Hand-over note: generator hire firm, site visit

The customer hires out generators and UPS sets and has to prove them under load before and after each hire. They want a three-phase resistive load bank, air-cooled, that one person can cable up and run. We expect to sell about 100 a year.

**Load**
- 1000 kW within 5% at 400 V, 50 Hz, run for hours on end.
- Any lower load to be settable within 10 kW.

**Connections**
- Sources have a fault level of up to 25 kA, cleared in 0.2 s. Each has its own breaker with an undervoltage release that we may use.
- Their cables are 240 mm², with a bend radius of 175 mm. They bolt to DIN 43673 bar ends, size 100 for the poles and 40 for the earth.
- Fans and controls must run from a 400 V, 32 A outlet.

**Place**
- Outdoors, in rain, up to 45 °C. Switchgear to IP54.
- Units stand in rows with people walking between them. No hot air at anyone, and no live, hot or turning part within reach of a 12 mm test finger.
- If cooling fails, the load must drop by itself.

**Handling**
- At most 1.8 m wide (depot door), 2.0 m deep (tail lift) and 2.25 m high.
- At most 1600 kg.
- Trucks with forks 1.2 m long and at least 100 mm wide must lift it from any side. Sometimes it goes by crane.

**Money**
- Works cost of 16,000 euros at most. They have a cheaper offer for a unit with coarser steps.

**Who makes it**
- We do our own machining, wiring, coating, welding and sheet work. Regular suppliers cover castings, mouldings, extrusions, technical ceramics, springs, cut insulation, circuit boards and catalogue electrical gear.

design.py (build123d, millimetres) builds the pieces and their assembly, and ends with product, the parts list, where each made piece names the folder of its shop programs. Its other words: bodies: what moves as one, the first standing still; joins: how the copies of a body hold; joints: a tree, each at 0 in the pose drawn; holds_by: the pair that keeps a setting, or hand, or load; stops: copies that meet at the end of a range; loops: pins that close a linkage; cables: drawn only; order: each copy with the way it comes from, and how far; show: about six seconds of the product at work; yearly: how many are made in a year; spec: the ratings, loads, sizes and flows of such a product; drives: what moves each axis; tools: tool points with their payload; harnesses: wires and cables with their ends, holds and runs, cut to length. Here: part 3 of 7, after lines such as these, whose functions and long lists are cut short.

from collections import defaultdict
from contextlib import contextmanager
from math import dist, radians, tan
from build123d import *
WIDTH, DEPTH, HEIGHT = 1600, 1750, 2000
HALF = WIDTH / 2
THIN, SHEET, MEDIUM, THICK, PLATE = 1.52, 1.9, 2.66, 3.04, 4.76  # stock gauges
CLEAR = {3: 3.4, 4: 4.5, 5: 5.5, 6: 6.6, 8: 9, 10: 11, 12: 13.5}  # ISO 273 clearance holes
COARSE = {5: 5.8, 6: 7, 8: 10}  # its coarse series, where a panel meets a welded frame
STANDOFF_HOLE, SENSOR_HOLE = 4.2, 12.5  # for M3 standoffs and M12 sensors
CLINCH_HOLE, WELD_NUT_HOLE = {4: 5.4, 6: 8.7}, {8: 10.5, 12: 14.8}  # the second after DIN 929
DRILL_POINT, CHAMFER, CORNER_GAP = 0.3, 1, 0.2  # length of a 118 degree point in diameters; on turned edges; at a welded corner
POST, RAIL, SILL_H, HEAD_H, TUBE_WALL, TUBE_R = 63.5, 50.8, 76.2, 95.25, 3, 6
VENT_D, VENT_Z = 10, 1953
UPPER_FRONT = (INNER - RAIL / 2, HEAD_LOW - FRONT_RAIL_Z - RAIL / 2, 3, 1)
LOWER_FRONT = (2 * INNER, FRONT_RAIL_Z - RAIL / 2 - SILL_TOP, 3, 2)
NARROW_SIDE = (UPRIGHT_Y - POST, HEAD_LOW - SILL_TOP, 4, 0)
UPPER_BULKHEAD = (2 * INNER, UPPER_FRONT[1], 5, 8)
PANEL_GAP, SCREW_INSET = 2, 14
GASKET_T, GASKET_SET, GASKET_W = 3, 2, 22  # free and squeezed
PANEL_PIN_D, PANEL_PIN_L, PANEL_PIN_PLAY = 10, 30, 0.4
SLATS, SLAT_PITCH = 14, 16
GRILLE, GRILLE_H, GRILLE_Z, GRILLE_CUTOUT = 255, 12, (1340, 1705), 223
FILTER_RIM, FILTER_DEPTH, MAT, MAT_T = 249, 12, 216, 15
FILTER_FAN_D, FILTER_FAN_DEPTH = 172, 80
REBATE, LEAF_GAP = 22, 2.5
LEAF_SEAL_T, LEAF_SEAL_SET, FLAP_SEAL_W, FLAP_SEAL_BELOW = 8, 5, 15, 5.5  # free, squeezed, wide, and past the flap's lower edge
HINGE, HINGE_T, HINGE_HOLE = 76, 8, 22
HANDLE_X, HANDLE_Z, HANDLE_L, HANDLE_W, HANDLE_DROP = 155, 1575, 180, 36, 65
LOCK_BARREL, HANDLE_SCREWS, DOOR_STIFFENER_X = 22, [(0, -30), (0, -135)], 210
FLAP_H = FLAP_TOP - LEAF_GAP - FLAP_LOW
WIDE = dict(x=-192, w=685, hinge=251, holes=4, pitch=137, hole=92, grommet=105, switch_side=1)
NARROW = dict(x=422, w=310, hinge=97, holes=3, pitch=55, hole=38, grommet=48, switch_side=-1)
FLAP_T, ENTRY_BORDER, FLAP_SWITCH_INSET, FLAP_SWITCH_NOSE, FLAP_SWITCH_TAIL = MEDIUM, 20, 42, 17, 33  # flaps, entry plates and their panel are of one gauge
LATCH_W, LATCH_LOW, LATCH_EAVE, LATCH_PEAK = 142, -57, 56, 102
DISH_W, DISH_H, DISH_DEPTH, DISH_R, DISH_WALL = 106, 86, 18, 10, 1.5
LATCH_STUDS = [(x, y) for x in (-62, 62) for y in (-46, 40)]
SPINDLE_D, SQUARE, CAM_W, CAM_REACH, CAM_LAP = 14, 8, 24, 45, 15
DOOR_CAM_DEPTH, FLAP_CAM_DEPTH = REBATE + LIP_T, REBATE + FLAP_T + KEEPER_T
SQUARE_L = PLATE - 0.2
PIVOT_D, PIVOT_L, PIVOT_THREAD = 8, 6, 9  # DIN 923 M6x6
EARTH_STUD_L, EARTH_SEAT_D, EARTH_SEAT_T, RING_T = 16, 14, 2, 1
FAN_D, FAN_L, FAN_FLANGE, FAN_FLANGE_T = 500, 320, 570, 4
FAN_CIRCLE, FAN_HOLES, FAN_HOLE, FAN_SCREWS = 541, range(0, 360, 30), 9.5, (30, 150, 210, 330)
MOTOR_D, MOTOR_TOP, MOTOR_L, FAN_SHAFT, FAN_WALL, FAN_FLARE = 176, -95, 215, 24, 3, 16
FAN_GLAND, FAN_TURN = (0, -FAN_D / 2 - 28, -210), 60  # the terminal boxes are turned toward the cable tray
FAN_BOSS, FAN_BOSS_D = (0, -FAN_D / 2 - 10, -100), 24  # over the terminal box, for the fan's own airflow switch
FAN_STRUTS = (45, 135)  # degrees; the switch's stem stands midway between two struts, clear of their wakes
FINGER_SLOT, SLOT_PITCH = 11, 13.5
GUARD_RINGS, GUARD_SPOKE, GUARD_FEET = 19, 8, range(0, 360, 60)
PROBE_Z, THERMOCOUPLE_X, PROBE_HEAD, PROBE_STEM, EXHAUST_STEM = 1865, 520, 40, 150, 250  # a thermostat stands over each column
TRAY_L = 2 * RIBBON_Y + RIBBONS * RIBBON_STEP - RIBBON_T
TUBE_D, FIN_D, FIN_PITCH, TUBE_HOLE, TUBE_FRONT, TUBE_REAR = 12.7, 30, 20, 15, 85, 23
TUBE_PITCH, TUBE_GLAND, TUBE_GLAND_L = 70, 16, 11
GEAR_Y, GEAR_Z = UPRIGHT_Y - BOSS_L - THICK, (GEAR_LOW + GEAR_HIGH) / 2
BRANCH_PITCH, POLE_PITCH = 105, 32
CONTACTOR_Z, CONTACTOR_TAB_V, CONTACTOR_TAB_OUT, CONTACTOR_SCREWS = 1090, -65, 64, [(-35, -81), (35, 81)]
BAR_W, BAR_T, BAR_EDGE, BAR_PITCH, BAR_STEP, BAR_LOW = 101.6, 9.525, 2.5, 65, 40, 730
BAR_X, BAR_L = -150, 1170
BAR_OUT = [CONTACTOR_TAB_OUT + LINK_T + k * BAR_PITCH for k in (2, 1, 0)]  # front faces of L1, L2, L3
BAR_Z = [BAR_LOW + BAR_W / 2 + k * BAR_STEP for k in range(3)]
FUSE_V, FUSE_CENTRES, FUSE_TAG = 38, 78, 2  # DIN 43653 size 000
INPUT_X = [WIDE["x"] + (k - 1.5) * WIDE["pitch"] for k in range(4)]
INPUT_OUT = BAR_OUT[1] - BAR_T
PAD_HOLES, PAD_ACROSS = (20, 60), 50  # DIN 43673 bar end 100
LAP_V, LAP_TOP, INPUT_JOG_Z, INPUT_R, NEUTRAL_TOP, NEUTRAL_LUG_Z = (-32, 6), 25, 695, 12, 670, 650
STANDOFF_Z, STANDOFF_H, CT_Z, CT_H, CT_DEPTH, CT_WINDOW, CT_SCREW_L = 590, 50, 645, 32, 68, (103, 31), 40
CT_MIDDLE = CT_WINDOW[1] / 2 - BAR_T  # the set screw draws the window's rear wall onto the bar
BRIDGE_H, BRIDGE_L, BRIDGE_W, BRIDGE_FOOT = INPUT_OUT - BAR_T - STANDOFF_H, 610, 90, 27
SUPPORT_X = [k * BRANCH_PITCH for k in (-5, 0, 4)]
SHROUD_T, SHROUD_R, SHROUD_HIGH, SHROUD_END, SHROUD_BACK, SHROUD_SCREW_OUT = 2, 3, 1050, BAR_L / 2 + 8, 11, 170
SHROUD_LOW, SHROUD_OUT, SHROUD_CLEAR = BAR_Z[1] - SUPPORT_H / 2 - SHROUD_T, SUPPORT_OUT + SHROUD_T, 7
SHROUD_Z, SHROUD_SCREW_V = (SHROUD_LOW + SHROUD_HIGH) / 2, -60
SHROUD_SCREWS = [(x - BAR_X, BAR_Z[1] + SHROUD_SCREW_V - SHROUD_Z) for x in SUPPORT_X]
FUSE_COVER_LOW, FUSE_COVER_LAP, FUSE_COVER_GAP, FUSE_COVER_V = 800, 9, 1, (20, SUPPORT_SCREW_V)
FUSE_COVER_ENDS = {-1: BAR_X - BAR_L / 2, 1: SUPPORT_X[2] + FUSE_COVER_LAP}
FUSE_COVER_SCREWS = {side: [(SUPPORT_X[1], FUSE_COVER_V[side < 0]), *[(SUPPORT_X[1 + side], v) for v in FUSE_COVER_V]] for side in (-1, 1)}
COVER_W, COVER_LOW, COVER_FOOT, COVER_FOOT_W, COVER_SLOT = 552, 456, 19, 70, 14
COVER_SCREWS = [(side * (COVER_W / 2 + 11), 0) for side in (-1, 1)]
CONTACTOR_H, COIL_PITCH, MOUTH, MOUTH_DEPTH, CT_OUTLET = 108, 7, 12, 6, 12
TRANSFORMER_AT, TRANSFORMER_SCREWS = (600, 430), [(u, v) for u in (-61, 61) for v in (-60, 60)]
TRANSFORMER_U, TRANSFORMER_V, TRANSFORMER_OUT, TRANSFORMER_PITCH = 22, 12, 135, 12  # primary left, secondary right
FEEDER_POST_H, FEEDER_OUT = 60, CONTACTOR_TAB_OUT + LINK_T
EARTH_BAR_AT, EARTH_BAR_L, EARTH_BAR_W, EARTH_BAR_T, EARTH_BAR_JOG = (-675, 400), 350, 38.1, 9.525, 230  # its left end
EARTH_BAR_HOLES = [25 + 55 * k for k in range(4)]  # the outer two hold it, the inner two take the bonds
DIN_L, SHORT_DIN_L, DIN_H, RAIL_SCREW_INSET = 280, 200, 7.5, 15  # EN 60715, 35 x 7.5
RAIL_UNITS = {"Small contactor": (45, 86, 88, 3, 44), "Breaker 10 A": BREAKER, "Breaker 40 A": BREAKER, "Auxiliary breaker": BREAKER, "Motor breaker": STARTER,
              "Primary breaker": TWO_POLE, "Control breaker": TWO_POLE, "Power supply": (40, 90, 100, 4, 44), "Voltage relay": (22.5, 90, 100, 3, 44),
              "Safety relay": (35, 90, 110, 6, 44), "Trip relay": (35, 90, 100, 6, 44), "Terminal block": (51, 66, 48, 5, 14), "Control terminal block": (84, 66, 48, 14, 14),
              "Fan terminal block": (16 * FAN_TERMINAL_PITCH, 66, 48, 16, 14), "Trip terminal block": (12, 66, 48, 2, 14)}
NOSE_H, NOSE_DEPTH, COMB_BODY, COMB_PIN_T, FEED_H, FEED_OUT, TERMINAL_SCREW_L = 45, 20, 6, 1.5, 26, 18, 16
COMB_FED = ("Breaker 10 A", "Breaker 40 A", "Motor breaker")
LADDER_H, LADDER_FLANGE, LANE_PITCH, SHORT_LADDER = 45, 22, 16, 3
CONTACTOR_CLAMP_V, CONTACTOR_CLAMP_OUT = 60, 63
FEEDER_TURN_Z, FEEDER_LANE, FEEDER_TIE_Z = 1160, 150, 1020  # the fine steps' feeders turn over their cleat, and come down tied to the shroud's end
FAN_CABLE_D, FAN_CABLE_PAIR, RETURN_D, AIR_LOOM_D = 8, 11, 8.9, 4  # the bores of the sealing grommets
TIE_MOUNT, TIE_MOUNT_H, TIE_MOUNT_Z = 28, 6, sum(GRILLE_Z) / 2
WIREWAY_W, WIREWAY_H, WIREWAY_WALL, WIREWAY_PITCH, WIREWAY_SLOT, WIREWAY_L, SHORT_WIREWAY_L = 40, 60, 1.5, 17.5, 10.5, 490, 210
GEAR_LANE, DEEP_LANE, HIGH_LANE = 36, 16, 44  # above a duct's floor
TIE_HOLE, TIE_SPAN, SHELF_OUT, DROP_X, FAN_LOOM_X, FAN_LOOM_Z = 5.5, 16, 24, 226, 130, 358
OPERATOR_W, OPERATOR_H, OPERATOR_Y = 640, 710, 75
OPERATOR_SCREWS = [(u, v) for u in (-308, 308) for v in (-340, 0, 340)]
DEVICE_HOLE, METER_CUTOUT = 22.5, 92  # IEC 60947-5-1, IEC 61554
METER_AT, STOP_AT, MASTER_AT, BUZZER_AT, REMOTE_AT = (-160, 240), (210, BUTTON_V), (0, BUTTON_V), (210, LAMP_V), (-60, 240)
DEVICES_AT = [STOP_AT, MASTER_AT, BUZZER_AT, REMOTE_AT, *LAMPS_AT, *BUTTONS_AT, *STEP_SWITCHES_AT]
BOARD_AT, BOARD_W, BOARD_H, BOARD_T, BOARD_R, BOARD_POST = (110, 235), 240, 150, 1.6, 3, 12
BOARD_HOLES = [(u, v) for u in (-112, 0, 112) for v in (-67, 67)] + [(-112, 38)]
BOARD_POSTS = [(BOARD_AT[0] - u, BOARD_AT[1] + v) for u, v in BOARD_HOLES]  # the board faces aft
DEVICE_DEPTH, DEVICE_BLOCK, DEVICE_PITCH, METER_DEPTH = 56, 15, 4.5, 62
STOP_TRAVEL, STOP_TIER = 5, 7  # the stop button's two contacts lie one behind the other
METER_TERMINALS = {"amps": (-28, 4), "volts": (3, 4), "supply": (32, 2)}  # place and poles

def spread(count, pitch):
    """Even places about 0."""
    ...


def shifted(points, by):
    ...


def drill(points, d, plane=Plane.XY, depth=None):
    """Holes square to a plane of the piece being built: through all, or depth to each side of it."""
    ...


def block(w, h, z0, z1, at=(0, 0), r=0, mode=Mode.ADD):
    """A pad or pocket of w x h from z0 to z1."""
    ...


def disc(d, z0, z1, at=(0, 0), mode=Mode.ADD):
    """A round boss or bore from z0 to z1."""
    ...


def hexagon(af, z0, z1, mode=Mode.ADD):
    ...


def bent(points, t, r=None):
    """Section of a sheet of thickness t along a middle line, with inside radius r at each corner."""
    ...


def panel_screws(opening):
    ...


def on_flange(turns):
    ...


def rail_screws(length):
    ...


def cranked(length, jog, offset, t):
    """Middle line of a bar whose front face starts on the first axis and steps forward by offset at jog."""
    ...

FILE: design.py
def make_bar_shroud():
    """Folded back under the phase bars and round their right ends, so that no finger reaches them through a flap; over the fuses it is cut away for their covers."""
    half, back, zone, t = (SHROUD_HIGH - SHROUD_LOW) / 2, SHROUD_BACK - SHROUD_OUT, SHROUD_R + SHROUD_T, SHROUD_T
    with BuildPart() as part:
        under = bent([(half, -t / 2), (t / 2 - half, -t / 2), (t / 2 - half, back)], t, SHROUD_R)
        extrude(Plane.YZ.offset(-BAR_L / 2) * under, BAR_L / 2 + SHROUD_END - zone, dir=(1, 0, 0))
        end = bent([(0, -t / 2), (SHROUD_END - t / 2, -t / 2), (SHROUD_END - t / 2, back)], t, SHROUD_R)
        extrude(Plane.XZ.offset(half - zone) * end, 2 * half - zone, dir=(0, 1, 0))
        wide, high = FUSE_COVER_ENDS[1] - FUSE_COVER_ENDS[-1] + FUSE_COVER_GAP, SHROUD_HIGH - FUSE_COVER_LOW + FUSE_COVER_GAP
        block(wide, high, -t, 0, ((wide - BAR_L) / 2, half - high / 2), mode=Mode.SUBTRACT)
        block(INPUT_X[2] - INPUT_X[0] + BAR_W + 2 * SHROUD_CLEAR, 2 * zone, back, BAR_OUT[0] - BAR_T + SHROUD_CLEAR - SHROUD_OUT, (INPUT_X[1] - BAR_X, -half), mode=Mode.SUBTRACT)
        drill(SHROUD_SCREWS, 6.5)
        drill([(FEEDER_TIE_Z - SHROUD_Z, FEEDER_LANE - SHROUD_OUT + v) for v in spread(4, LANE_PITCH)], TIE_HOLE, Plane.YZ)
        drill([(u, SHROUD_SCREW_OUT - SHROUD_OUT) for u, _ in SHROUD_SCREWS], 6.5, Plane.XZ)
    return part.part


def fuse_cover(side):
    """Flat, so that it drops in front of the shroud and comes out through the wide flap: a fuse is changed with the panel and the source's cables in place.
    The two meet in a step on the middle support, where each has a screw."""
    low, step, high, end = FUSE_COVER_LOW - BAR_Z[1], sum(FUSE_COVER_V) / 2 - side * FUSE_COVER_GAP / 2, SHROUD_HIGH - BAR_Z[1], FUSE_COVER_ENDS[side]
    below, above = (SUPPORT_X[1] + u + side * FUSE_COVER_GAP / 2 for u in (-FUSE_COVER_LAP, FUSE_COVER_LAP))
    with BuildPart() as part:
        with BuildSketch() as outline:
            Polygon(*[(below, low), (end, low), (end, high), (above, high), (above, step), (below, step)][::side], align=None)
            fillet(outline.vertices(), SHROUD_R)
        extrude(amount=-SHROUD_T)
        drill(FUSE_COVER_SCREWS[side], 6.5)
    return part.part


def make_left_fuse_cover():
    return fuse_cover(-1)


def make_right_fuse_cover():
    return fuse_cover(1)


def make_terminal_cover():
    """Stands on the terminal bridge over the input pads, and comes out through the wide flap; a slot passes the neutral return."""
    t, low, high = SHROUD_T, COVER_LOW - STANDOFF_Z, SHROUD_LOW - PANEL_GAP - STANDOFF_Z
    half, toe, crown, hem = (COVER_W - t) / 2, COVER_W / 2 + COVER_FOOT, SHROUD_OUT - BRIDGE_H - t / 2, SHROUD_R + 2 * t
    hat = bent([(-toe, t / 2), (-half, t / 2), (-half, crown), (half, crown), (half, t / 2), (toe, t / 2)], t, SHROUD_R)
    with BuildPart() as part:
        extrude(Plane.XZ.offset(-low) * hat, high - low, dir=(0, 1, 0))
        for side in (-1, 1):
            block(2 * toe, -low, 0, hem, (0, side * (COVER_FOOT_W - low) / 2), mode=Mode.SUBTRACT)
        block(2 * t, COVER_SLOT, 0, INPUT_OUT - BRIDGE_H + COVER_SLOT + t, (half, NEUTRAL_LUG_Z - STANDOFF_Z), mode=Mode.SUBTRACT)
        drill(COVER_SCREWS, 6.5)
    return part.part


def earth_bar_line():
    return cranked(EARTH_BAR_L, EARTH_BAR_JOG, BAR_PITCH, EARTH_BAR_T)


def make_earth_bar():
    """Bolted flat on the bare gear plate; its raised end takes the source's earth of 240 mm2 (DIN 43673 bar end 40)."""
    with BuildPart() as part:
        extrude(Plane.YZ * bent(earth_bar_line(), EARTH_BAR_T, INPUT_R), EARTH_BAR_W / 2, both=True)
        drill([(0, v) for v in EARTH_BAR_HOLES], CLEAR[10])
        drill([(0, EARTH_BAR_L - v) for v in PAD_HOLES], CLEAR[12])
    return part.part


def make_operator_plate():
    with BuildPart() as part:
        block(OPERATOR_W, OPERATOR_H, -SHEET, 0, r=5)
        drill(OPERATOR_SCREWS, CLEAR[4])
        drill(DEVICES_AT, DEVICE_HOLE)
        block(METER_CUTOUT, METER_CUTOUT, -SHEET, 0, METER_AT, mode=Mode.SUBTRACT)
        drill(BOARD_POSTS, STANDOFF_HOLE)
    return part.part


def make_step_board():
    """Reads the step switches and the trip chain, and switches the coils of the step and fan contactors."""
    with BuildPart() as part:
        block(BOARD_W, BOARD_H, 0, BOARD_T, r=BOARD_R)
        drill(BOARD_HOLES, 3.2)
    return part.part


# ---------------------------------------------------------------- Bought fittings

def gasket(w, h, width, t, holes=()):
    with BuildPart() as part:
        block(w, h, 0, t)
        block(w - 2 * width, h - 2 * width, 0, t, mode=Mode.SUBTRACT)
        drill(holes, COARSE[6] + FLAP_T)
    return part.part


def lip_gasket(opening):
    return gasket(opening[0] - 2 * PANEL_GAP, opening[1] - 2 * PANEL_GAP, GASKET_W, GASKET_T, panel_screws(opening))


def make_upper_gasket():
    return lip_gasket(UPPER_FRONT)


def make_lower_gasket():
    return lip_gasket(LOWER_FRONT)


def make_bulkhead_gasket():
    return lip_gasket(UPPER_BULKHEAD)


def make_side_gasket():
    return lip_gasket(NARROW_SIDE)


def make_door_gasket():
    return gasket(UPPER_FRONT[0] - 1, UPPER_FRONT[1] - 1, GASKET_W, LEAF_SEAL_T)


def flap_gasket(entry):
    return gasket(entry["w"] - 2 * PANEL_GAP, FLAP_H + LEAF_GAP - PANEL_GAP + FLAP_SEAL_BELOW, FLAP_SEAL_W, LEAF_SEAL_T)


def make_wide_flap_gasket():
    return flap_gasket(WIDE)


def make_narrow_flap_gasket():
    return flap_gasket(NARROW)


def grommet(entry, wall, bore=0):
    """Sprung into a hole; a membrane grommet stays shut until it is pierced for a cable."""
    rim, neck, eye = entry["grommet"] / 2, entry["hole"] / 2, bore / 2
    with BuildPart() as part:
        with BuildSketch(Plane.XZ):
            Polygon((neck, 0), (rim, 0), (rim - 2, 3.5), (neck - 4, 3.5), (neck - 6, 0), (eye, 0), (eye, -2), (neck - 6, -2),
                    (neck - 4, -wall - 3), (neck + 1, -wall - 3), (neck + 3, -wall), (neck, -wall), align=None)
        revolve()
    return part.part


def make_large_grommet():
    return grommet(WIDE, FLAP_T)


def make_small_grommet():
    return grommet(NARROW, FLAP_T)


def sealing_grommet(places, d):
    """Its membrane closes tightly round each cable."""
    with BuildPart() as part:
        add(grommet(NARROW, SHEET))
        drill([(u, 0) for u in places], d)
    return part.part


def make_bulkhead_grommet():
    return sealing_grommet(spread(2, FAN_CABLE_PAIR), FAN_CABLE_D)


def make_neutral_grommet():
    return sealing_grommet([0], RETURN_D)


def make_signal_grommet():
    return sealing_grommet([0], AIR_LOOM_D)


def make_diffuser_grommet():
    return grommet(NARROW, THIN, 24)


def make_deck_grommet():
    return grommet(NARROW, PLATE, 24)


def hinge_leaf(side, countersunk):
    """The pin lies along x, level with the leaves' faces, so that they meet at 180 degrees. side 1 carries the pin."""
    along = Plane((0, 0, HINGE_T), x_dir=(0, 1, 0), z_dir=(1, 0, 0))
    middle, knuckle = HINGE / 2, HINGE_T - 0.5
    holes = [(u, side * HINGE_HOLE) for u in (-HINGE_HOLE, HINGE_HOLE)]
    with BuildPart() as part:
        block(HINGE, HINGE / 2 - 1, 0, HINGE_T, (0, side * (HINGE / 4 + 0.5)))
        fillet(part.edges().filter_by(Axis.Z).group_by(Axis.Y)[-1 if side > 0 else 0], 6)
        with Locations(along):
            Cylinder(knuckle, HINGE)
            if side > 0:
                Cylinder(knuckle + 0.3, middle + 0.2, mode=Mode.SUBTRACT)
                Cylinder(3, HINGE)
            else:
                Cylinder(3.05, HINGE, mode=Mode.SUBTRACT)
                with Locations((0, 0, -middle), (0, 0, middle)):
                    Cylinder(knuckle + 0.3, middle, mode=Mode.SUBTRACT)
        if countersunk:
            with Locations(*[(*at, HINGE_T) for at in holes]):
                CounterSinkHole(CLEAR[6] / 2, 6.72, counter_sink_angle=90)
        else:
            drill(holes, 5, depth=HINGE_T - 1)
    return part.part


def make_door_hinge_base():
    return hinge_leaf(1, True)


def make_door_hinge_wing():
    return hinge_leaf(-1, True)


def make_flap_hinge_base():
    return hinge_leaf(1, False)


def make_flap_hinge_wing():
    return hinge_leaf(-1, False)


def spindle(top, depth):
    disc(SPINDLE_D - 0.1, -depth, top)
    block(SQUARE, SQUARE, -depth - SQUARE_L, -depth)
    drill([(0, 0)], 5, Plane.XY.offset(-depth - SQUARE_L), 12)


def make_door_lock_body():
    with BuildPart() as part:
        block(HANDLE_W, HANDLE_L, 0, 7, (0, -HANDLE_DROP), 10)
        chamfer(part.edges().group_by(Axis.Z)[-1], 2)
        disc(LOCK_BARREL, 0.1 - DOOR_CAM_DEPTH, 0)
        drill([(0, 0)], SPINDLE_D)
        drill(HANDLE_SCREWS, 5, depth=6.7)
        key = (0, 17 - HANDLE_DROP - HANDLE_L / 2)
        disc(20, 7, 14, key)
        block(2, 9, 10, 14, key, mode=Mode.SUBTRACT)
    return part.part


def make_door_handle():
    with BuildPart() as part:
        block(24, 138, 7.1, 17, (0, -54), 8)
        fillet(part.edges().group_by(Axis.Z)[-1], 3)
        spindle(7.1, DOOR_CAM_DEPTH)
    return part.part


def make_latch_dish():
    half = LATCH_W / 2
    with BuildPart() as part:
        with BuildSketch() as flange:
            Polygon((-half, LATCH_LOW), (half, LATCH_LOW), (half, LATCH_EAVE), (0, LATCH_PEAK), (-half, LATCH_EAVE), align=None)
            fillet(flange.vertices().sort_by(Axis.Y)[:-1], 16)
            fillet(flange.vertices().sort_by(Axis.Y)[-1], 45)
        extrude(amount=2)
        block(DISH_W, DISH_H, -DISH_DEPTH, 0, r=DISH_R)
        block(DISH_W - 2 * DISH_WALL, DISH_H - 2 * DISH_WALL, DISH_WALL - DISH_DEPTH, 2, r=DISH_R - DISH_WALL, mode=Mode.SUBTRACT)
        disc(LOCK_BARREL, 0.1 - FLAP_CAM_DEPTH, -DISH_DEPTH)
        drill([(0, 0)], SPINDLE_D)
        for at in LATCH_STUDS:
            disc(4, -9, 0, at)
        key = (0, LATCH_EAVE + 14)
        disc(24, 2, 6, key)
        block(2, 10, 3, 6, key, mode=Mode.SUBTRACT)
    return part.part


def make_latch_handle():
    with BuildPart() as part:
        block(76, 15, -7, 2, r=6)
        fillet(part.edges().group_by(Axis.Z)[-1], 2.5)
        disc(24, 1.6 - DISH_DEPTH, -3)
        spindle(-5, FLAP_CAM_DEPTH)
    return part.part


def make_vent_plug():
    with BuildPart() as part:
        disc(16, 0, 1.5)
        chamfer(part.edges().sort_by(Axis.Z)[-1], 1)
        disc(VENT_D, -TUBE_WALL, 0)
        with Locations((0, 0, -TUBE_WALL)):  # barb
            Cone(VENT_D / 2 - 0.5, VENT_D / 2 + 0.4, 3, align=(Align.CENTER, Align.CENTER, Align.MAX))
        disc(VENT_D - 2.4, -TUBE_WALL - 3, 0, mode=Mode.SUBTRACT)
    return part.part

def barbs(across, wall, reach=0.6):
    """Four ramps that catch behind the sheet round a square cutout."""
    for side in (-1, 1):
        with BuildSketch(Plane.XZ) as ramp:
            Polygon(*[(side * u, v) for u, v in ((across / 2 - 1, -wall), (across / 2 - 1, -wall - 6), (across / 2 + reach, -wall - 1), (across / 2 + reach, -wall))][::side], align=None)
        for v in (-across / 3, across / 3):
            extrude(Pos(0, v) * ramp.sketch, 6, both=True)


def filter_frame():
    block(FILTER_RIM, FILTER_RIM, 1.5, 3, r=3)
    block(FILTER_RIM - 4, FILTER_RIM - 4, 0, 1.5)
    block(GRILLE_CUTOUT - 0.4, GRILLE_CUTOUT - 0.4, -FILTER_DEPTH - 2, 0, r=2)
    barbs(GRILLE_CUTOUT, SHEET)
    block(MAT + 0.4, MAT + 0.4, -FILTER_DEPTH, 3, mode=Mode.SUBTRACT)


def make_filter_fan_housing():
    with BuildPart() as part:
        filter_frame()
        disc(FILTER_FAN_D, -FILTER_FAN_DEPTH, -FILTER_DEPTH)
        block(24, FILTER_FAN_D + 20, -FILTER_FAN_DEPTH, 20 - FILTER_FAN_DEPTH)  # terminals, in and out
        drill([(0, 0)], FILTER_FAN_D - 6)
        for bore in range(82, FILTER_FAN_D - 20, 20):  # finger guard
            add(Pos(0, 0, -FILTER_FAN_DEPTH) * ring(bore, bore + 4, 2))
        block(FILTER_FAN_D - 3, 8, -FILTER_FAN_DEPTH, 4 - FILTER_FAN_DEPTH)
        block(8, FILTER_FAN_D - 3, -FILTER_FAN_DEPTH, 4 - FILTER_FAN_DEPTH)
        disc(66, -FILTER_FAN_DEPTH, 20 - FILTER_FAN_DEPTH)
        disc(8.1, 3 - FILTER_FAN_DEPTH, 20 - FILTER_FAN_DEPTH, mode=Mode.SUBTRACT)
    return part.part


def make_exit_filter_frame():
    with BuildPart() as part:
        filter_frame()
        for u in (-53, 53):
            for v in (-53, 53):
                block(100, 100, -FILTER_DEPTH - 2, -FILTER_DEPTH, (u, v), mode=Mode.SUBTRACT)
    return part.part


def fan_blades(count, z, root, tip, t):
    """Twisted blades between two sections, each given as radius, chord and pitch angle."""
    with BuildPart() as blade:
        for radius, chord, pitch in (root, tip):
            with BuildSketch(Plane.YZ.offset(radius)):
                with Locations((0, z)):
                    Rectangle(chord, t, rotation=-pitch)
        loft(ruled=True)
    add([blade.part.rotate(Axis.Z, k * 360 / count) for k in range(count)])


def make_filter_fan_rotor():
    low = 20.1 - FILTER_FAN_DEPTH
    with BuildPart() as part:
        disc(66, low, low + 36)
        disc(8, low - 15, low)
        fan_blades(5, low + 18, (26, 36, 48), (77, 52, 28), 2)
    return part.part


def make_filter_mat():
    with BuildPart() as part:
        block(MAT, MAT, 0, MAT_T)
    return part.part


def make_filter_grille():
    with BuildPart() as part:
        block(GRILLE, GRILLE, 0, GRILLE_H, r=6)
        chamfer(part.edges().group_by(Axis.Z)[-1], 4)
        block(FILTER_RIM + 0.4, FILTER_RIM + 0.4, 1.5, 3, r=3, mode=Mode.SUBTRACT)
        block(FILTER_RIM - 1.2, FILTER_RIM + 0.4, 0, 1.5, r=3, mode=Mode.SUBTRACT)
        block(GRILLE_CUTOUT, GRILLE_CUTOUT, 0, GRILLE_H, mode=Mode.SUBTRACT)
        with BuildSketch(Plane.YZ):
            with Locations(*[(v, 0) for v in spread(SLATS, SLAT_PITCH)]):
                Polygon((-5.5, GRILLE_H - 0.5), (6, 3), (9, 3), (-2.5, GRILLE_H - 0.5), align=None)
        extrude(amount=GRILLE_CUTOUT / 2 + 1, both=True)
    return part.part


# ---------------------------------------------------------------- Bought units inside

def make_fan_case():
    """Cased axial fan with a flared inlet, a wire guard and its 90L motor on the cool side; the outlet flange lies on z = 0."""
    bore, shell, rim, back = FAN_D / 2, FAN_D / 2 + FAN_WALL, FAN_FLANGE / 2, FAN_FLANGE_T - FAN_L
    with BuildPart() as part:
        with BuildSketch(Plane.XZ) as section:
            Polygon((bore, 0), (bore, -FAN_L), (rim, -FAN_L), (rim, back), (shell, back), (shell, -FAN_FLANGE_T), (rim, -FAN_FLANGE_T), (rim, 0), align=None)
            for corner, radius in (((bore, -FAN_L), FAN_FLARE), ((shell, back), FAN_FLARE - FAN_WALL)):
                fillet(section.vertices().sort_by_distance(corner)[0], radius)
        revolve()
        block(90, 50, FAN_GLAND[2], FAN_GLAND[2] + 78, (0, -FAN_D / 2 - 20), 5)  # terminal box
        boss = Plane(FAN_BOSS, (1, 0, 0), (0, -1, 0))
        with BuildSketch(boss):
            Circle(FAN_BOSS_D / 2)
        extrude(amount=-FAN_BOSS_D)
        drill([(0, 0)], 12, boss, FAN_BOSS_D)
        drill([(0, 0)], FAN_D)
        drill(on_flange(FAN_HOLES), FAN_HOLE, depth=FAN_FLANGE_T)
        disc(MOTOR_D - 24, MOTOR_TOP - MOTOR_L, MOTOR_TOP)
        with Locations((0, 0, MOTOR_TOP - MOTOR_L / 2)):
            for turn in range(0, 180, 18):
                Box(MOTOR_D, 3, MOTOR_L - 50, rotation=(0, 0, turn + 9))
            for turn in FAN_STRUTS:
                Box(FAN_D + 2, 6, 80, rotation=(0, 0, turn))
        disc(FAN_SHAFT + 0.1, MOTOR_TOP - 150, MOTOR_TOP, mode=Mode.SUBTRACT)
        with BuildSketch(Plane.XY.offset(-FAN_L)):
            for turn in GUARD_FEET[:3]:
                Rectangle(FAN_CIRCLE, GUARD_SPOKE, rotation=turn)
            with Locations(*on_flange(GUARD_FEET)):
                Circle(GUARD_SPOKE + 2)
        extrude(amount=-GUARD_SPOKE)
        with BuildSketch(Plane.XY.offset(-FAN_L - GUARD_SPOKE)), Locations(*on_flange(GUARD_FEET)):  # the guard's bolts
            RegularPolygon(HEXAGONS[8][0] / 2, 6, major_radius=False)
        extrude(amount=-HEXAGONS[8][1])
        with BuildSketch(Plane.XZ), Locations(*[((k + 1) * SLOT_PITCH, -FAN_L - GUARD_SPOKE - 0.5) for k in range(GUARD_RINGS)]):
            RegularPolygon((SLOT_PITCH - FINGER_SLOT) / 2, 4)
        revolve()
    return part.part


def make_fan_impeller():
    with BuildPart() as part:
        disc(MOTOR_D, MOTOR_TOP + 10, -15)
        fillet(part.edges().sort_by(Axis.Z)[-1], 3)  # the hub is capped, so that rain runs off
        disc(44, MOTOR_TOP + 0.1, -30)
        disc(FAN_SHAFT, MOTOR_TOP - 148, -30)
        fan_blades(8, -50, (MOTOR_D / 2 - 7, 84, 46), (FAN_D / 2 - 7, 92, 22), 5)
    return part.part


def make_finned_tube():
    """Sheathed element along z, with a threaded gland for the rear beam and an M6 terminal in a ceramic bead at each end."""
    r, fin, gland = TUBE_D / 2, FIN_D / 2, TUBE_GLAND / 2
    front = [(0, -TUBE_FRONT - 14), (3, -TUBE_FRONT - 14), (3, -TUBE_FRONT), (5.5, -TUBE_FRONT), (5.5, 17 - TUBE_FRONT), (r, 17 - TUBE_FRONT)]
    fins = [point for z in range(40, int(TRAY_L) - 30, FIN_PITCH) for point in ((r, z), (fin, z + 0.6), (r, z + 1.2))]
    rear = [(r, -6), (12, -6), (12, 0), (gland, 0), (gland, TUBE_GLAND_L), (5.5, TUBE_GLAND_L), (5.5, TUBE_REAR), (3, TUBE_REAR), (3, TUBE_REAR + 12), (0, TUBE_REAR + 12)]
    with BuildPart() as part:
        with BuildSketch(Plane.XZ):
            Polygon(*front, *fins, *shifted(rear, (0, TRAY_L)), align=None)
        revolve()
    return part.part


def wire_mouths(at, poles, pitch):
    """A row of terminal openings in a face that looks along y."""
    size = min(MOUTH, pitch - 1.5)
    with Locations(at), GridLocations(pitch, 0, poles, 1):
        Box(size, 2 * MOUTH_DEPTH, size, mode=Mode.SUBTRACT)


def make_branch_fuse():
    with BuildPart() as part:
        block(20, FUSE_CENTRES + 22, 0, FUSE_TAG, (0, FUSE_CENTRES / 2))
        block(21, 50, 0, 36, (0, FUSE_CENTRES / 2))
        drill([(0, 0), (0, FUSE_CENTRES)], CLEAR[8])
    return part.part


def make_step_contactor():
    """Bar terminals on the line side, box terminals for 50 mm2 on the load side, spring terminals for the coil behind them."""
    with BuildPart() as part:
        block(90, 176, 0, 6)
        block(90, CONTACTOR_H, 6, 110)
        block(72, 70, 110, 126)
        block(90, 22, 44, 92, (0, 65))
        for u in spread(3, POLE_PITCH):
            block(20, 22, CONTACTOR_TAB_OUT - 7, CONTACTOR_TAB_OUT, (u, CONTACTOR_TAB_V))
            block(16, 18, CONTACTOR_CLAMP_OUT - 9, CONTACTOR_CLAMP_OUT + 9, (u, CONTACTOR_CLAMP_V + 8), mode=Mode.SUBTRACT)
            drill([(u, CONTACTOR_TAB_V)], 8, Plane.XY.offset(CONTACTOR_TAB_OUT), 8)
            drill([(u, 66)], 10, Plane.XY.offset(92), 8)
        for u in spread(2, POLE_PITCH):
            block(2, 24, 6, 92, (u, CONTACTOR_TAB_V))
        wire_mouths((0, CONTACTOR_H / 2, SHELF_OUT), 2, COIL_PITCH)
        drill(CONTACTOR_SCREWS, CLEAR[5])
    return part.part


def make_current_transformer():
    """z = 0 is the front face of the bar in its window, which is deep enough to pass the bar's knee."""
    back, deep = CT_MIDDLE - CT_DEPTH / 2, CT_WINDOW[1] / 2
    with BuildPart() as part:
        block(130, CT_H, back, back + CT_DEPTH)
        fillet(part.edges().filter_by(Axis.Y), 10)
        block(CT_WINDOW[0], CT_H, CT_MIDDLE - deep, CT_MIDDLE + deep, mode=Mode.SUBTRACT)
        block(30, 20, back - CT_OUTLET, back)
        drill([(0, 0)], 5, Plane.XY.offset(CT_DEPTH / 2), CT_DEPTH / 2)
    return part.part


def standoff(d, af, high):
    with BuildPart() as part:
        disc(d, 0, high)
        hexagon(af, 15, high - 15)
        for z in (0, high):
            drill([(0, 0)], 8, Plane.XY.offset(z), 14)
    return part.part


def make_standoff_insulator():
    return standoff(32, 38, STANDOFF_H)


def make_feeder_standoff():
    return standoff(21, 24, FEEDER_POST_H)


def din_rail(length):
    with BuildPart() as part:
        with BuildSketch(Plane.YZ):
            half = [(13.5, 0), (13.5, DIN_H - 1), (17.5, DIN_H - 1), (17.5, DIN_H), (12.5, DIN_H), (12.5, 1)]
            Polygon(*half, *[(-u, v) for u, v in half[::-1]], align=None)
        extrude(amount=length / 2, both=True)
        drill(rail_screws(length), 5.3)
    return part.part


def terminal_screws(piece):
    w, h, _, poles, _ = RAIL_UNITS[piece]
    return [(u, v) for v in spread(2, h - MOUTH_DEPTH) for u in spread(poles, w / poles)]


def rail_device(piece):
    """z = 0 lies on the rail's lips; each pole has a wire mouth above and below and its screws in front."""
    w, h, depth, poles, mouth = RAIL_UNITS[piece]
    shoulder = depth - NOSE_DEPTH
    with BuildPart() as part:
        block(w - 0.2, h, -5, shoulder)
        block(w - 0.2, NOSE_H, shoulder, depth)
        block(w, 35.3, -1.1, 0, mode=Mode.SUBTRACT)
        block(w, 33.8, -5, 0, mode=Mode.SUBTRACT)
        for side in (-1, 1):
            wire_mouths((0, side * h / 2, mouth), poles, w / poles)
        drill(terminal_screws(piece), 4, Plane.XY.offset(shoulder), shoulder - mouth if piece in COMB_FED else 4)
        if "breaker" in piece.lower():
            block(w - 12, 7, depth, depth + 7, (0, 6), 2)  # toggle
        if piece == "Motor breaker":
            wire_mouths((0, NOSE_H / 2, depth - NOSE_DEPTH / 2), 2, COIL_PITCH)  # auxiliary contact
        if piece == "Small contactor":
            wire_mouths((0, h / 2, SHELF_OUT - DIN_H), 2, COIL_PITCH)
    return part.part


def comb_bar(unit, count, forward):
    """Three insulated bars with a pin for each pole of a row of breakers; feed terminals stand over the last one."""
    pitch, feed = unit[0] / 3, (count - 1) * unit[0] / 2
    with BuildPart() as part:
        block(count * unit[0] - 1, COMB_BODY, -12, 8, (0, COMB_BODY / 2))
        with Locations((0, -MOUTH_DEPTH / 2, (COMB_PIN_T - MOUTH) / 2)), GridLocations(pitch, 0, 3 * count, 1):
            Box(5, MOUTH_DEPTH, COMB_PIN_T)
        block(unit[0] - 1, FEED_H, -12, FEED_OUT if forward else 12, (feed, FEED_H / 2))
        if forward:
            drill([(feed + u, (FEED_H + COMB_BODY) / 2) for u in spread(3, pitch)], 12, Plane.XY.offset(FEED_OUT), 2 * MOUTH_DEPTH)
        else:
            wire_mouths((feed, FEED_H, 0), 3, pitch)
    return part.part


def make_control_transformer():
    with BuildPart() as part:
        block(150, 136, 0, 2)
        block(150, 60, 2, TRANSFORMER_OUT - 10)
        block(98, 110, 27, 100, r=12)
        block(90, 2 * TRANSFORMER_V, TRANSFORMER_OUT - 10, TRANSFORMER_OUT + 10)
        for side in (-1, 1):
            wire_mouths((side * TRANSFORMER_U, TRANSFORMER_V, TRANSFORMER_OUT), 2, TRANSFORMER_PITCH)
        drill(TRANSFORMER_SCREWS, COARSE[5])
    return part.part


def wire_duct(length, junctions=()):
    """Slotted duct along x; fingers are broken out of its +y wall where other ducts meet it. The lid snaps over the ridges."""
    half, wall, slots = WIREWAY_W / 2, WIREWAY_WALL, round(length / WIREWAY_PITCH) - 1
    side = [(half, 0), (half, WIREWAY_H), (half - wall - 0.6, WIREWAY_H), (half - wall - 0.6, WIREWAY_H - 1.5), (half - wall, WIREWAY_H - 1.5), (half - wall, wall)]
    with BuildPart() as part:
        with BuildSketch(Plane.YZ):
            Polygon(*side, *[(-u, v) for u, v in side[::-1]], align=None)
        extrude(amount=length / 2 - 0.5, both=True)
        with Locations((0, 0, WIREWAY_H)):
            with GridLocations(WIREWAY_PITCH, 0, slots, 1):
                Box(WIREWAY_SLOT, WIREWAY_W, 2 * (WIREWAY_H - 7), mode=Mode.SUBTRACT)
            for u in junctions:
                with Locations((u, half)):
                    Box(WIREWAY_W, 6, 2 * (WIREWAY_H - wall), mode=Mode.SUBTRACT)
        drill(rail_screws(length), CLEAR[5])
    return part.part


def duct_lid(length):
    half, inner = WIREWAY_W / 2, WIREWAY_W / 2 - WIREWAY_WALL
    side = [(inner - 2, 0), (inner - 2, -3), (inner - 0.8, -3), (inner - 0.1, -1.5), (inner - 0.7, -1.5), (inner - 0.7, 0), (half, 0), (half, WIREWAY_WALL)]
    with BuildPart() as part:
        with BuildSketch(Plane.YZ):
            Polygon(*side, *[(-u, v) for u, v in side[::-1]], align=None)
        extrude(amount=length / 2 - 0.5, both=True)
    return part.part


def make_tie_mount():
    with BuildPart() as part:
        block(TIE_MOUNT, TIE_MOUNT, 0, 2, r=3)
        block(6, 12, 2, TIE_MOUNT_H)
        block(6, 6, 2, TIE_MOUNT_H - 1.5, mode=Mode.SUBTRACT)
    return part.part


def probe(head, stem, length=PROBE_STEM):
    with BuildPart() as part:
        disc(head, 8, PROBE_HEAD - 6)
        hexagon(12, PROBE_HEAD - 6, PROBE_HEAD)
        hexagon(19, 0, 8)
        disc(12, -12, 0)
        disc(stem, -length, 0)
    return part.part


def make_temperature_probe():
    return probe(32, 6)


def make_exhaust_probe():
    return probe(32, 6, EXHAUST_STEM)


def make_airflow_switch():
    return probe(56, 8)


def make_flap_switch():
    with BuildPart() as part:
        disc(12, -FLAP_SWITCH_TAIL, FLAP_SWITCH_NOSE)
        with Locations((0, 0, -FLAP_SWITCH_TAIL)), PolarLocations(2.5, 4, 45):
            Cylinder(0.6, 12, mode=Mode.SUBTRACT)  # M12 connector, IEC 61076-2-101
    return part.part


def panel_device(bezel):
    disc(29, 0, bezel)
    disc(22, -14, 0)
    block(DEVICE_BLOCK, DEVICE_BLOCK, -DEVICE_DEPTH, -14)
    for side in (-1, 1):
        wire_mouths((0, side * DEVICE_BLOCK / 2, -SHEET - HIGH_LANE), 3, DEVICE_PITCH)


def make_push_button():
    with BuildPart() as part:
        panel_device(6)
        disc(21, 6, 9)
    return part.part


def make_pilot_lamp():
    with BuildPart() as part:
        panel_device(4)
        disc(25, 4, 14)
        chamfer(part.edges().sort_by(Axis.Z)[-1], 3)
    return part.part


def make_remote_port():
    with BuildPart() as part:
        panel_device(8)
        block(11.9, 8.5, -6, 8, mode=Mode.SUBTRACT)  # RJ45, IEC 60603-7
    return part.part


def make_switch_body():
    with BuildPart() as part:
        panel_device(10)
        disc(10.1, -12, 10, mode=Mode.SUBTRACT)
    return part.part


def make_stop_button_body():
    with BuildPart() as part:
        add(make_switch_body())
        wire_mouths((0, DEVICE_BLOCK / 2, STOP_TIER - SHEET - HIGH_LANE), 3, DEVICE_PITCH)
    return part.part


def make_stop_mushroom():
    with BuildPart() as part:
        disc(40, 10 + STOP_TRAVEL, 30)
        fillet(part.edges().sort_by(Axis.Z)[-1], 7)
        disc(10, -5, 20)
    return part.part


def make_master_knob():
    with BuildPart() as part:
        disc(25, 10.1, 15)
        block(8, 32, 15, 28, r=3)
        disc(10, -10, 12)
    return part.part


def make_power_meter():
    with BuildPart() as part:
        block(96, 96, 0, 12, r=3)
        block(78, 58, 11, 12, (0, 9), mode=Mode.SUBTRACT)
        for u in spread(4, 20):
            block(12, 7, 12, 13, (u, -34))
        block(METER_CUTOUT - 0.6, METER_CUTOUT - 0.6, -METER_DEPTH, 0)
        for u, poles in METER_TERMINALS.values():
            wire_mouths((u, -METER_CUTOUT / 2, -SHEET - HIGH_LANE), poles, COIL_PITCH)
        barbs(METER_CUTOUT, SHEET)
    return part.part


# ---------------------------------------------------------------- Standard fasteners

def button_screw(d, length):
    """ISO 7380."""
    head, high = {4: 7.6, 5: 9.5, 6: 10.5}[d] / 2, 0.55 * d
    with BuildPart() as part:
        with BuildSketch(Plane.XZ):
            Polygon((0, -length), (d / 2, -length), (d / 2, 0), (head, 0), (0.92 * head, 0.4 * high), (0.5 * head, high), (0, high), align=None)
        revolve()
        hexagon({4: 2.5, 5: 3, 6: 4}[d], 0.4 * high, high, Mode.SUBTRACT)
    return part.part


def make_panel_screw():
    """ISO 7380-2 M6x12; the teeth under its flange lock it, and cut through the paint to earth the panel."""
    with BuildPart() as part:
        add(button_screw(6, 12))
        disc(13.6, 0, 1.2)
    return part.part


def pan_screw(d, length, head, high):
    with BuildPart() as part:
        disc(head, 0, high)
        chamfer(part.edges().sort_by(Axis.Z)[-1], 0.4 * high)
        disc(d, -length, 0)
    return part.part


HEXAGONS = {4: (7, 2.8), 5: (8, 3.5), 6: (10, 4), 8: (13, 5.3), 10: (16, 6.4), 12: (18, 7.5), 16: (24, 10), 22: (27, 4)}


def hex_screw(d, length, washer=0):
    """ISO 4017; with a washer's diameter, a DIN 6900-5 screw with its captive conical washer."""
    (af, high), seat = HEXAGONS[d], d / 4 if washer else 0
    with BuildPart() as part:
        disc(d, -length, 0)  # the length counts from under the washer
        if washer:
            disc(washer, 0, seat)
        hexagon(af, seat, seat + high)
    return part.part


def hex_nut(d, high, flange=0):
    with BuildPart() as part:
        hexagon(HEXAGONS[d][0], 0, high)
        if flange:
            disc(flange, 0, 2)
        drill([(0, 0)], d)
    return part.part


def washer_nut(d, high):
    """Its captive conical washer keeps the joint tight as it warms and shakes."""
    with BuildPart() as part:
        add(Pos(0, 0, d / 4) * hex_nut(d, high))
        add(ring(d + 0.5, 2 * d, d / 4))
    return part.part


def weld_nut(d, af, high):
    """DIN 929; its pilot centres it in the hole."""
    with BuildPart() as part:
        hexagon(af, 0, high)
        disc(WELD_NUT_HOLE[d] - 0.05, -d / 10, 0)
        drill([(0, 0)], d)
    return part.part


def make_nylon_nut():
    """ISO 10511 M4."""
    with BuildPart() as part:
        add(hex_nut(4, 3.2))
        add(ring(4, 6.6, 5))
    return part.part


def make_earth_stud():
    """Its flange is masked from the paint and seats the lug."""
    with BuildPart() as part:
        disc(6, 0, EARTH_STUD_L)
        chamfer(part.edges().sort_by(Axis.Z)[-1], 0.6)
        disc(EARTH_SEAT_D, 0, EARTH_SEAT_T)
    return part.part


def make_panel_pin():
    """Two of them enter the lower corners between the lips; they carry the terminal panel, and its holes then meet the threads."""
    with BuildPart() as part:
        disc(PANEL_PIN_D, 0, PANEL_PIN_L)
        chamfer(part.edges().sort_by(Axis.Z)[-1], 2 * CHAMFER)
    return part.part


def make_cap_screw():
    """ISO 4762 M8x20."""
    with BuildPart() as part:
        disc(8, -20, 0)
        disc(13, 0, 8)
        hexagon(6, 4, 8, Mode.SUBTRACT)
    return part.part


def make_countersunk_screw():
    """ISO 10642 M6x20."""
    with BuildPart() as part:
        with BuildSketch(Plane.XZ):
            Polygon((0, -20), (3, -20), (3, -3.72), (6.72, 0), (0, 0), align=None)
        revolve()
        hexagon(4, -2.5, 0, Mode.SUBTRACT)
    return part.part


def set_screw(d, length):
    """ISO 4026."""
    with BuildPart() as part:
        disc(d, -length, 0)
        hexagon(d / 2, -3, 0, Mode.SUBTRACT)
    return part.part


def make_pivot_screw():
    """DIN 923 M6x6; its shoulder seats on z = 0."""
    top = PIVOT_L + 3.1
    with BuildPart() as part:
        disc(6, -PIVOT_THREAD, 0)
        disc(PIVOT_D, 0, PIVOT_L)
        disc(13, PIVOT_L, top)
        block(13, 1.6, top - 1.6, top, mode=Mode.SUBTRACT)
    return part.part


def clinch_nut(d, body, high):
    with BuildPart() as part:
        disc(body, 0, high)
        disc(CLINCH_HOLE[d], -0.9, 0)
        drill([(0, 0)], d)
    return part.part


def ring(bore, d, high):
    with BuildPart() as part:
        disc(d, 0, high)
        drill([(0, 0)], bore)
    return part.part


# ---------------------------------------------------------------- Places, joins and order of assembly

PLACES, BODIES, JOINS, ORDER = defaultdict(list), defaultdict(list, frame=[]), [], []
BENCHES = [ORDER]
UP, DOWN, FORE, AFT, LEFT, RIGHT = (0, 0, 1), (0, 0, -1), (0, -1, 0), (0, 1, 0), (-1, 0, 0), (1, 0, 0)
FLIP = Rot(0, 180, 0)
SIDES = (-1, 1)
THROUGH_SIDE = [(0, -120, 0), (0, 0, 100), (-WIDTH - 100, 0, 0)]  # ways into the switch compartment
OVER_SILL = [(0, -80, 0), (0, 0, 190), (0, -500, 0)]
BEHIND_SILL = [(0, 40, 0), *OVER_SILL[1:]]


def front(x, z, y=0):
    """Places have x to the right, y up and z toward someone who faces that side."""
    return Location(Plane((x, y, z), RIGHT, FORE))


def rear(x, z, y=DEPTH):
    return Location(Plane((x, y, z), LEFT, AFT))


def flank(side, y, z, x=None):
    return Location(Plane((side * HALF if x is None else x, y, z), (0, side, 0), (side, 0, 0)))


def gear(x, z, out=0):
    return front(x, z, GEAR_Y - out)


def on(face, points, z=0):
    return [face * Pos(u, v, z) for u, v in points]


def behind(face, points, z):
    return [at * FLIP for at in on(face, points, z)]


def normal(face):
    return tuple(round(value, 6) for value in Plane(face).z_dir)


def place(piece, places, body=None):
    """Notes copies of a piece, and gives their names."""
    places = [places] if isinstance(places, Location) else list(places)
    names = [f"{piece}-{len(PLACES[piece]) + k + 1}" for k in range(len(places))]
    PLACES[piece] += places
    if body:
        BODIES[body] += names
    return names


def put(names, way, travel=None):
    """A step of the order: along one way, or along a list of moves."""
    BENCHES[-1].append({"put": names, "path": way} if isinstance(way, list) else {"put": names, "from": way, "travel": travel})
    return names


def fit(piece, places, travel=40, way=None, body=None):
    """Places copies and puts them on, from their own +z unless a way is given."""
    names = place(piece, places, body)
    return put(names, way or normal(PLACES[piece][-1]), travel)


def join(names, others, how="weld"):
    JOINS.extend([a, b, how] for a in names for b in others)
    return names


@contextmanager
def bench(name):
    """A group that is built aside."""
    steps = []
    BENCHES[-1].append({"group": name, "steps": steps})
    BENCHES.append(steps)
    yield [f"@{name}"]
    BENCHES.pop()


EARTH_POINTS = {}


def weld_stud(name, at, carrier, body=None, way=None):
    """An earthing stud, welded on before the coat."""
    EARTH_POINTS[name] = (join(fit("Earth stud", at, 25, way, body), carrier)[0], at * Pos(0, 0, EARTH_SEAT_T))


def earth_nut(name, body=None, way=None):
    fit("Earth nut", EARTH_POINTS[name][1] * Pos(0, 0, RING_T), 25, way, body)
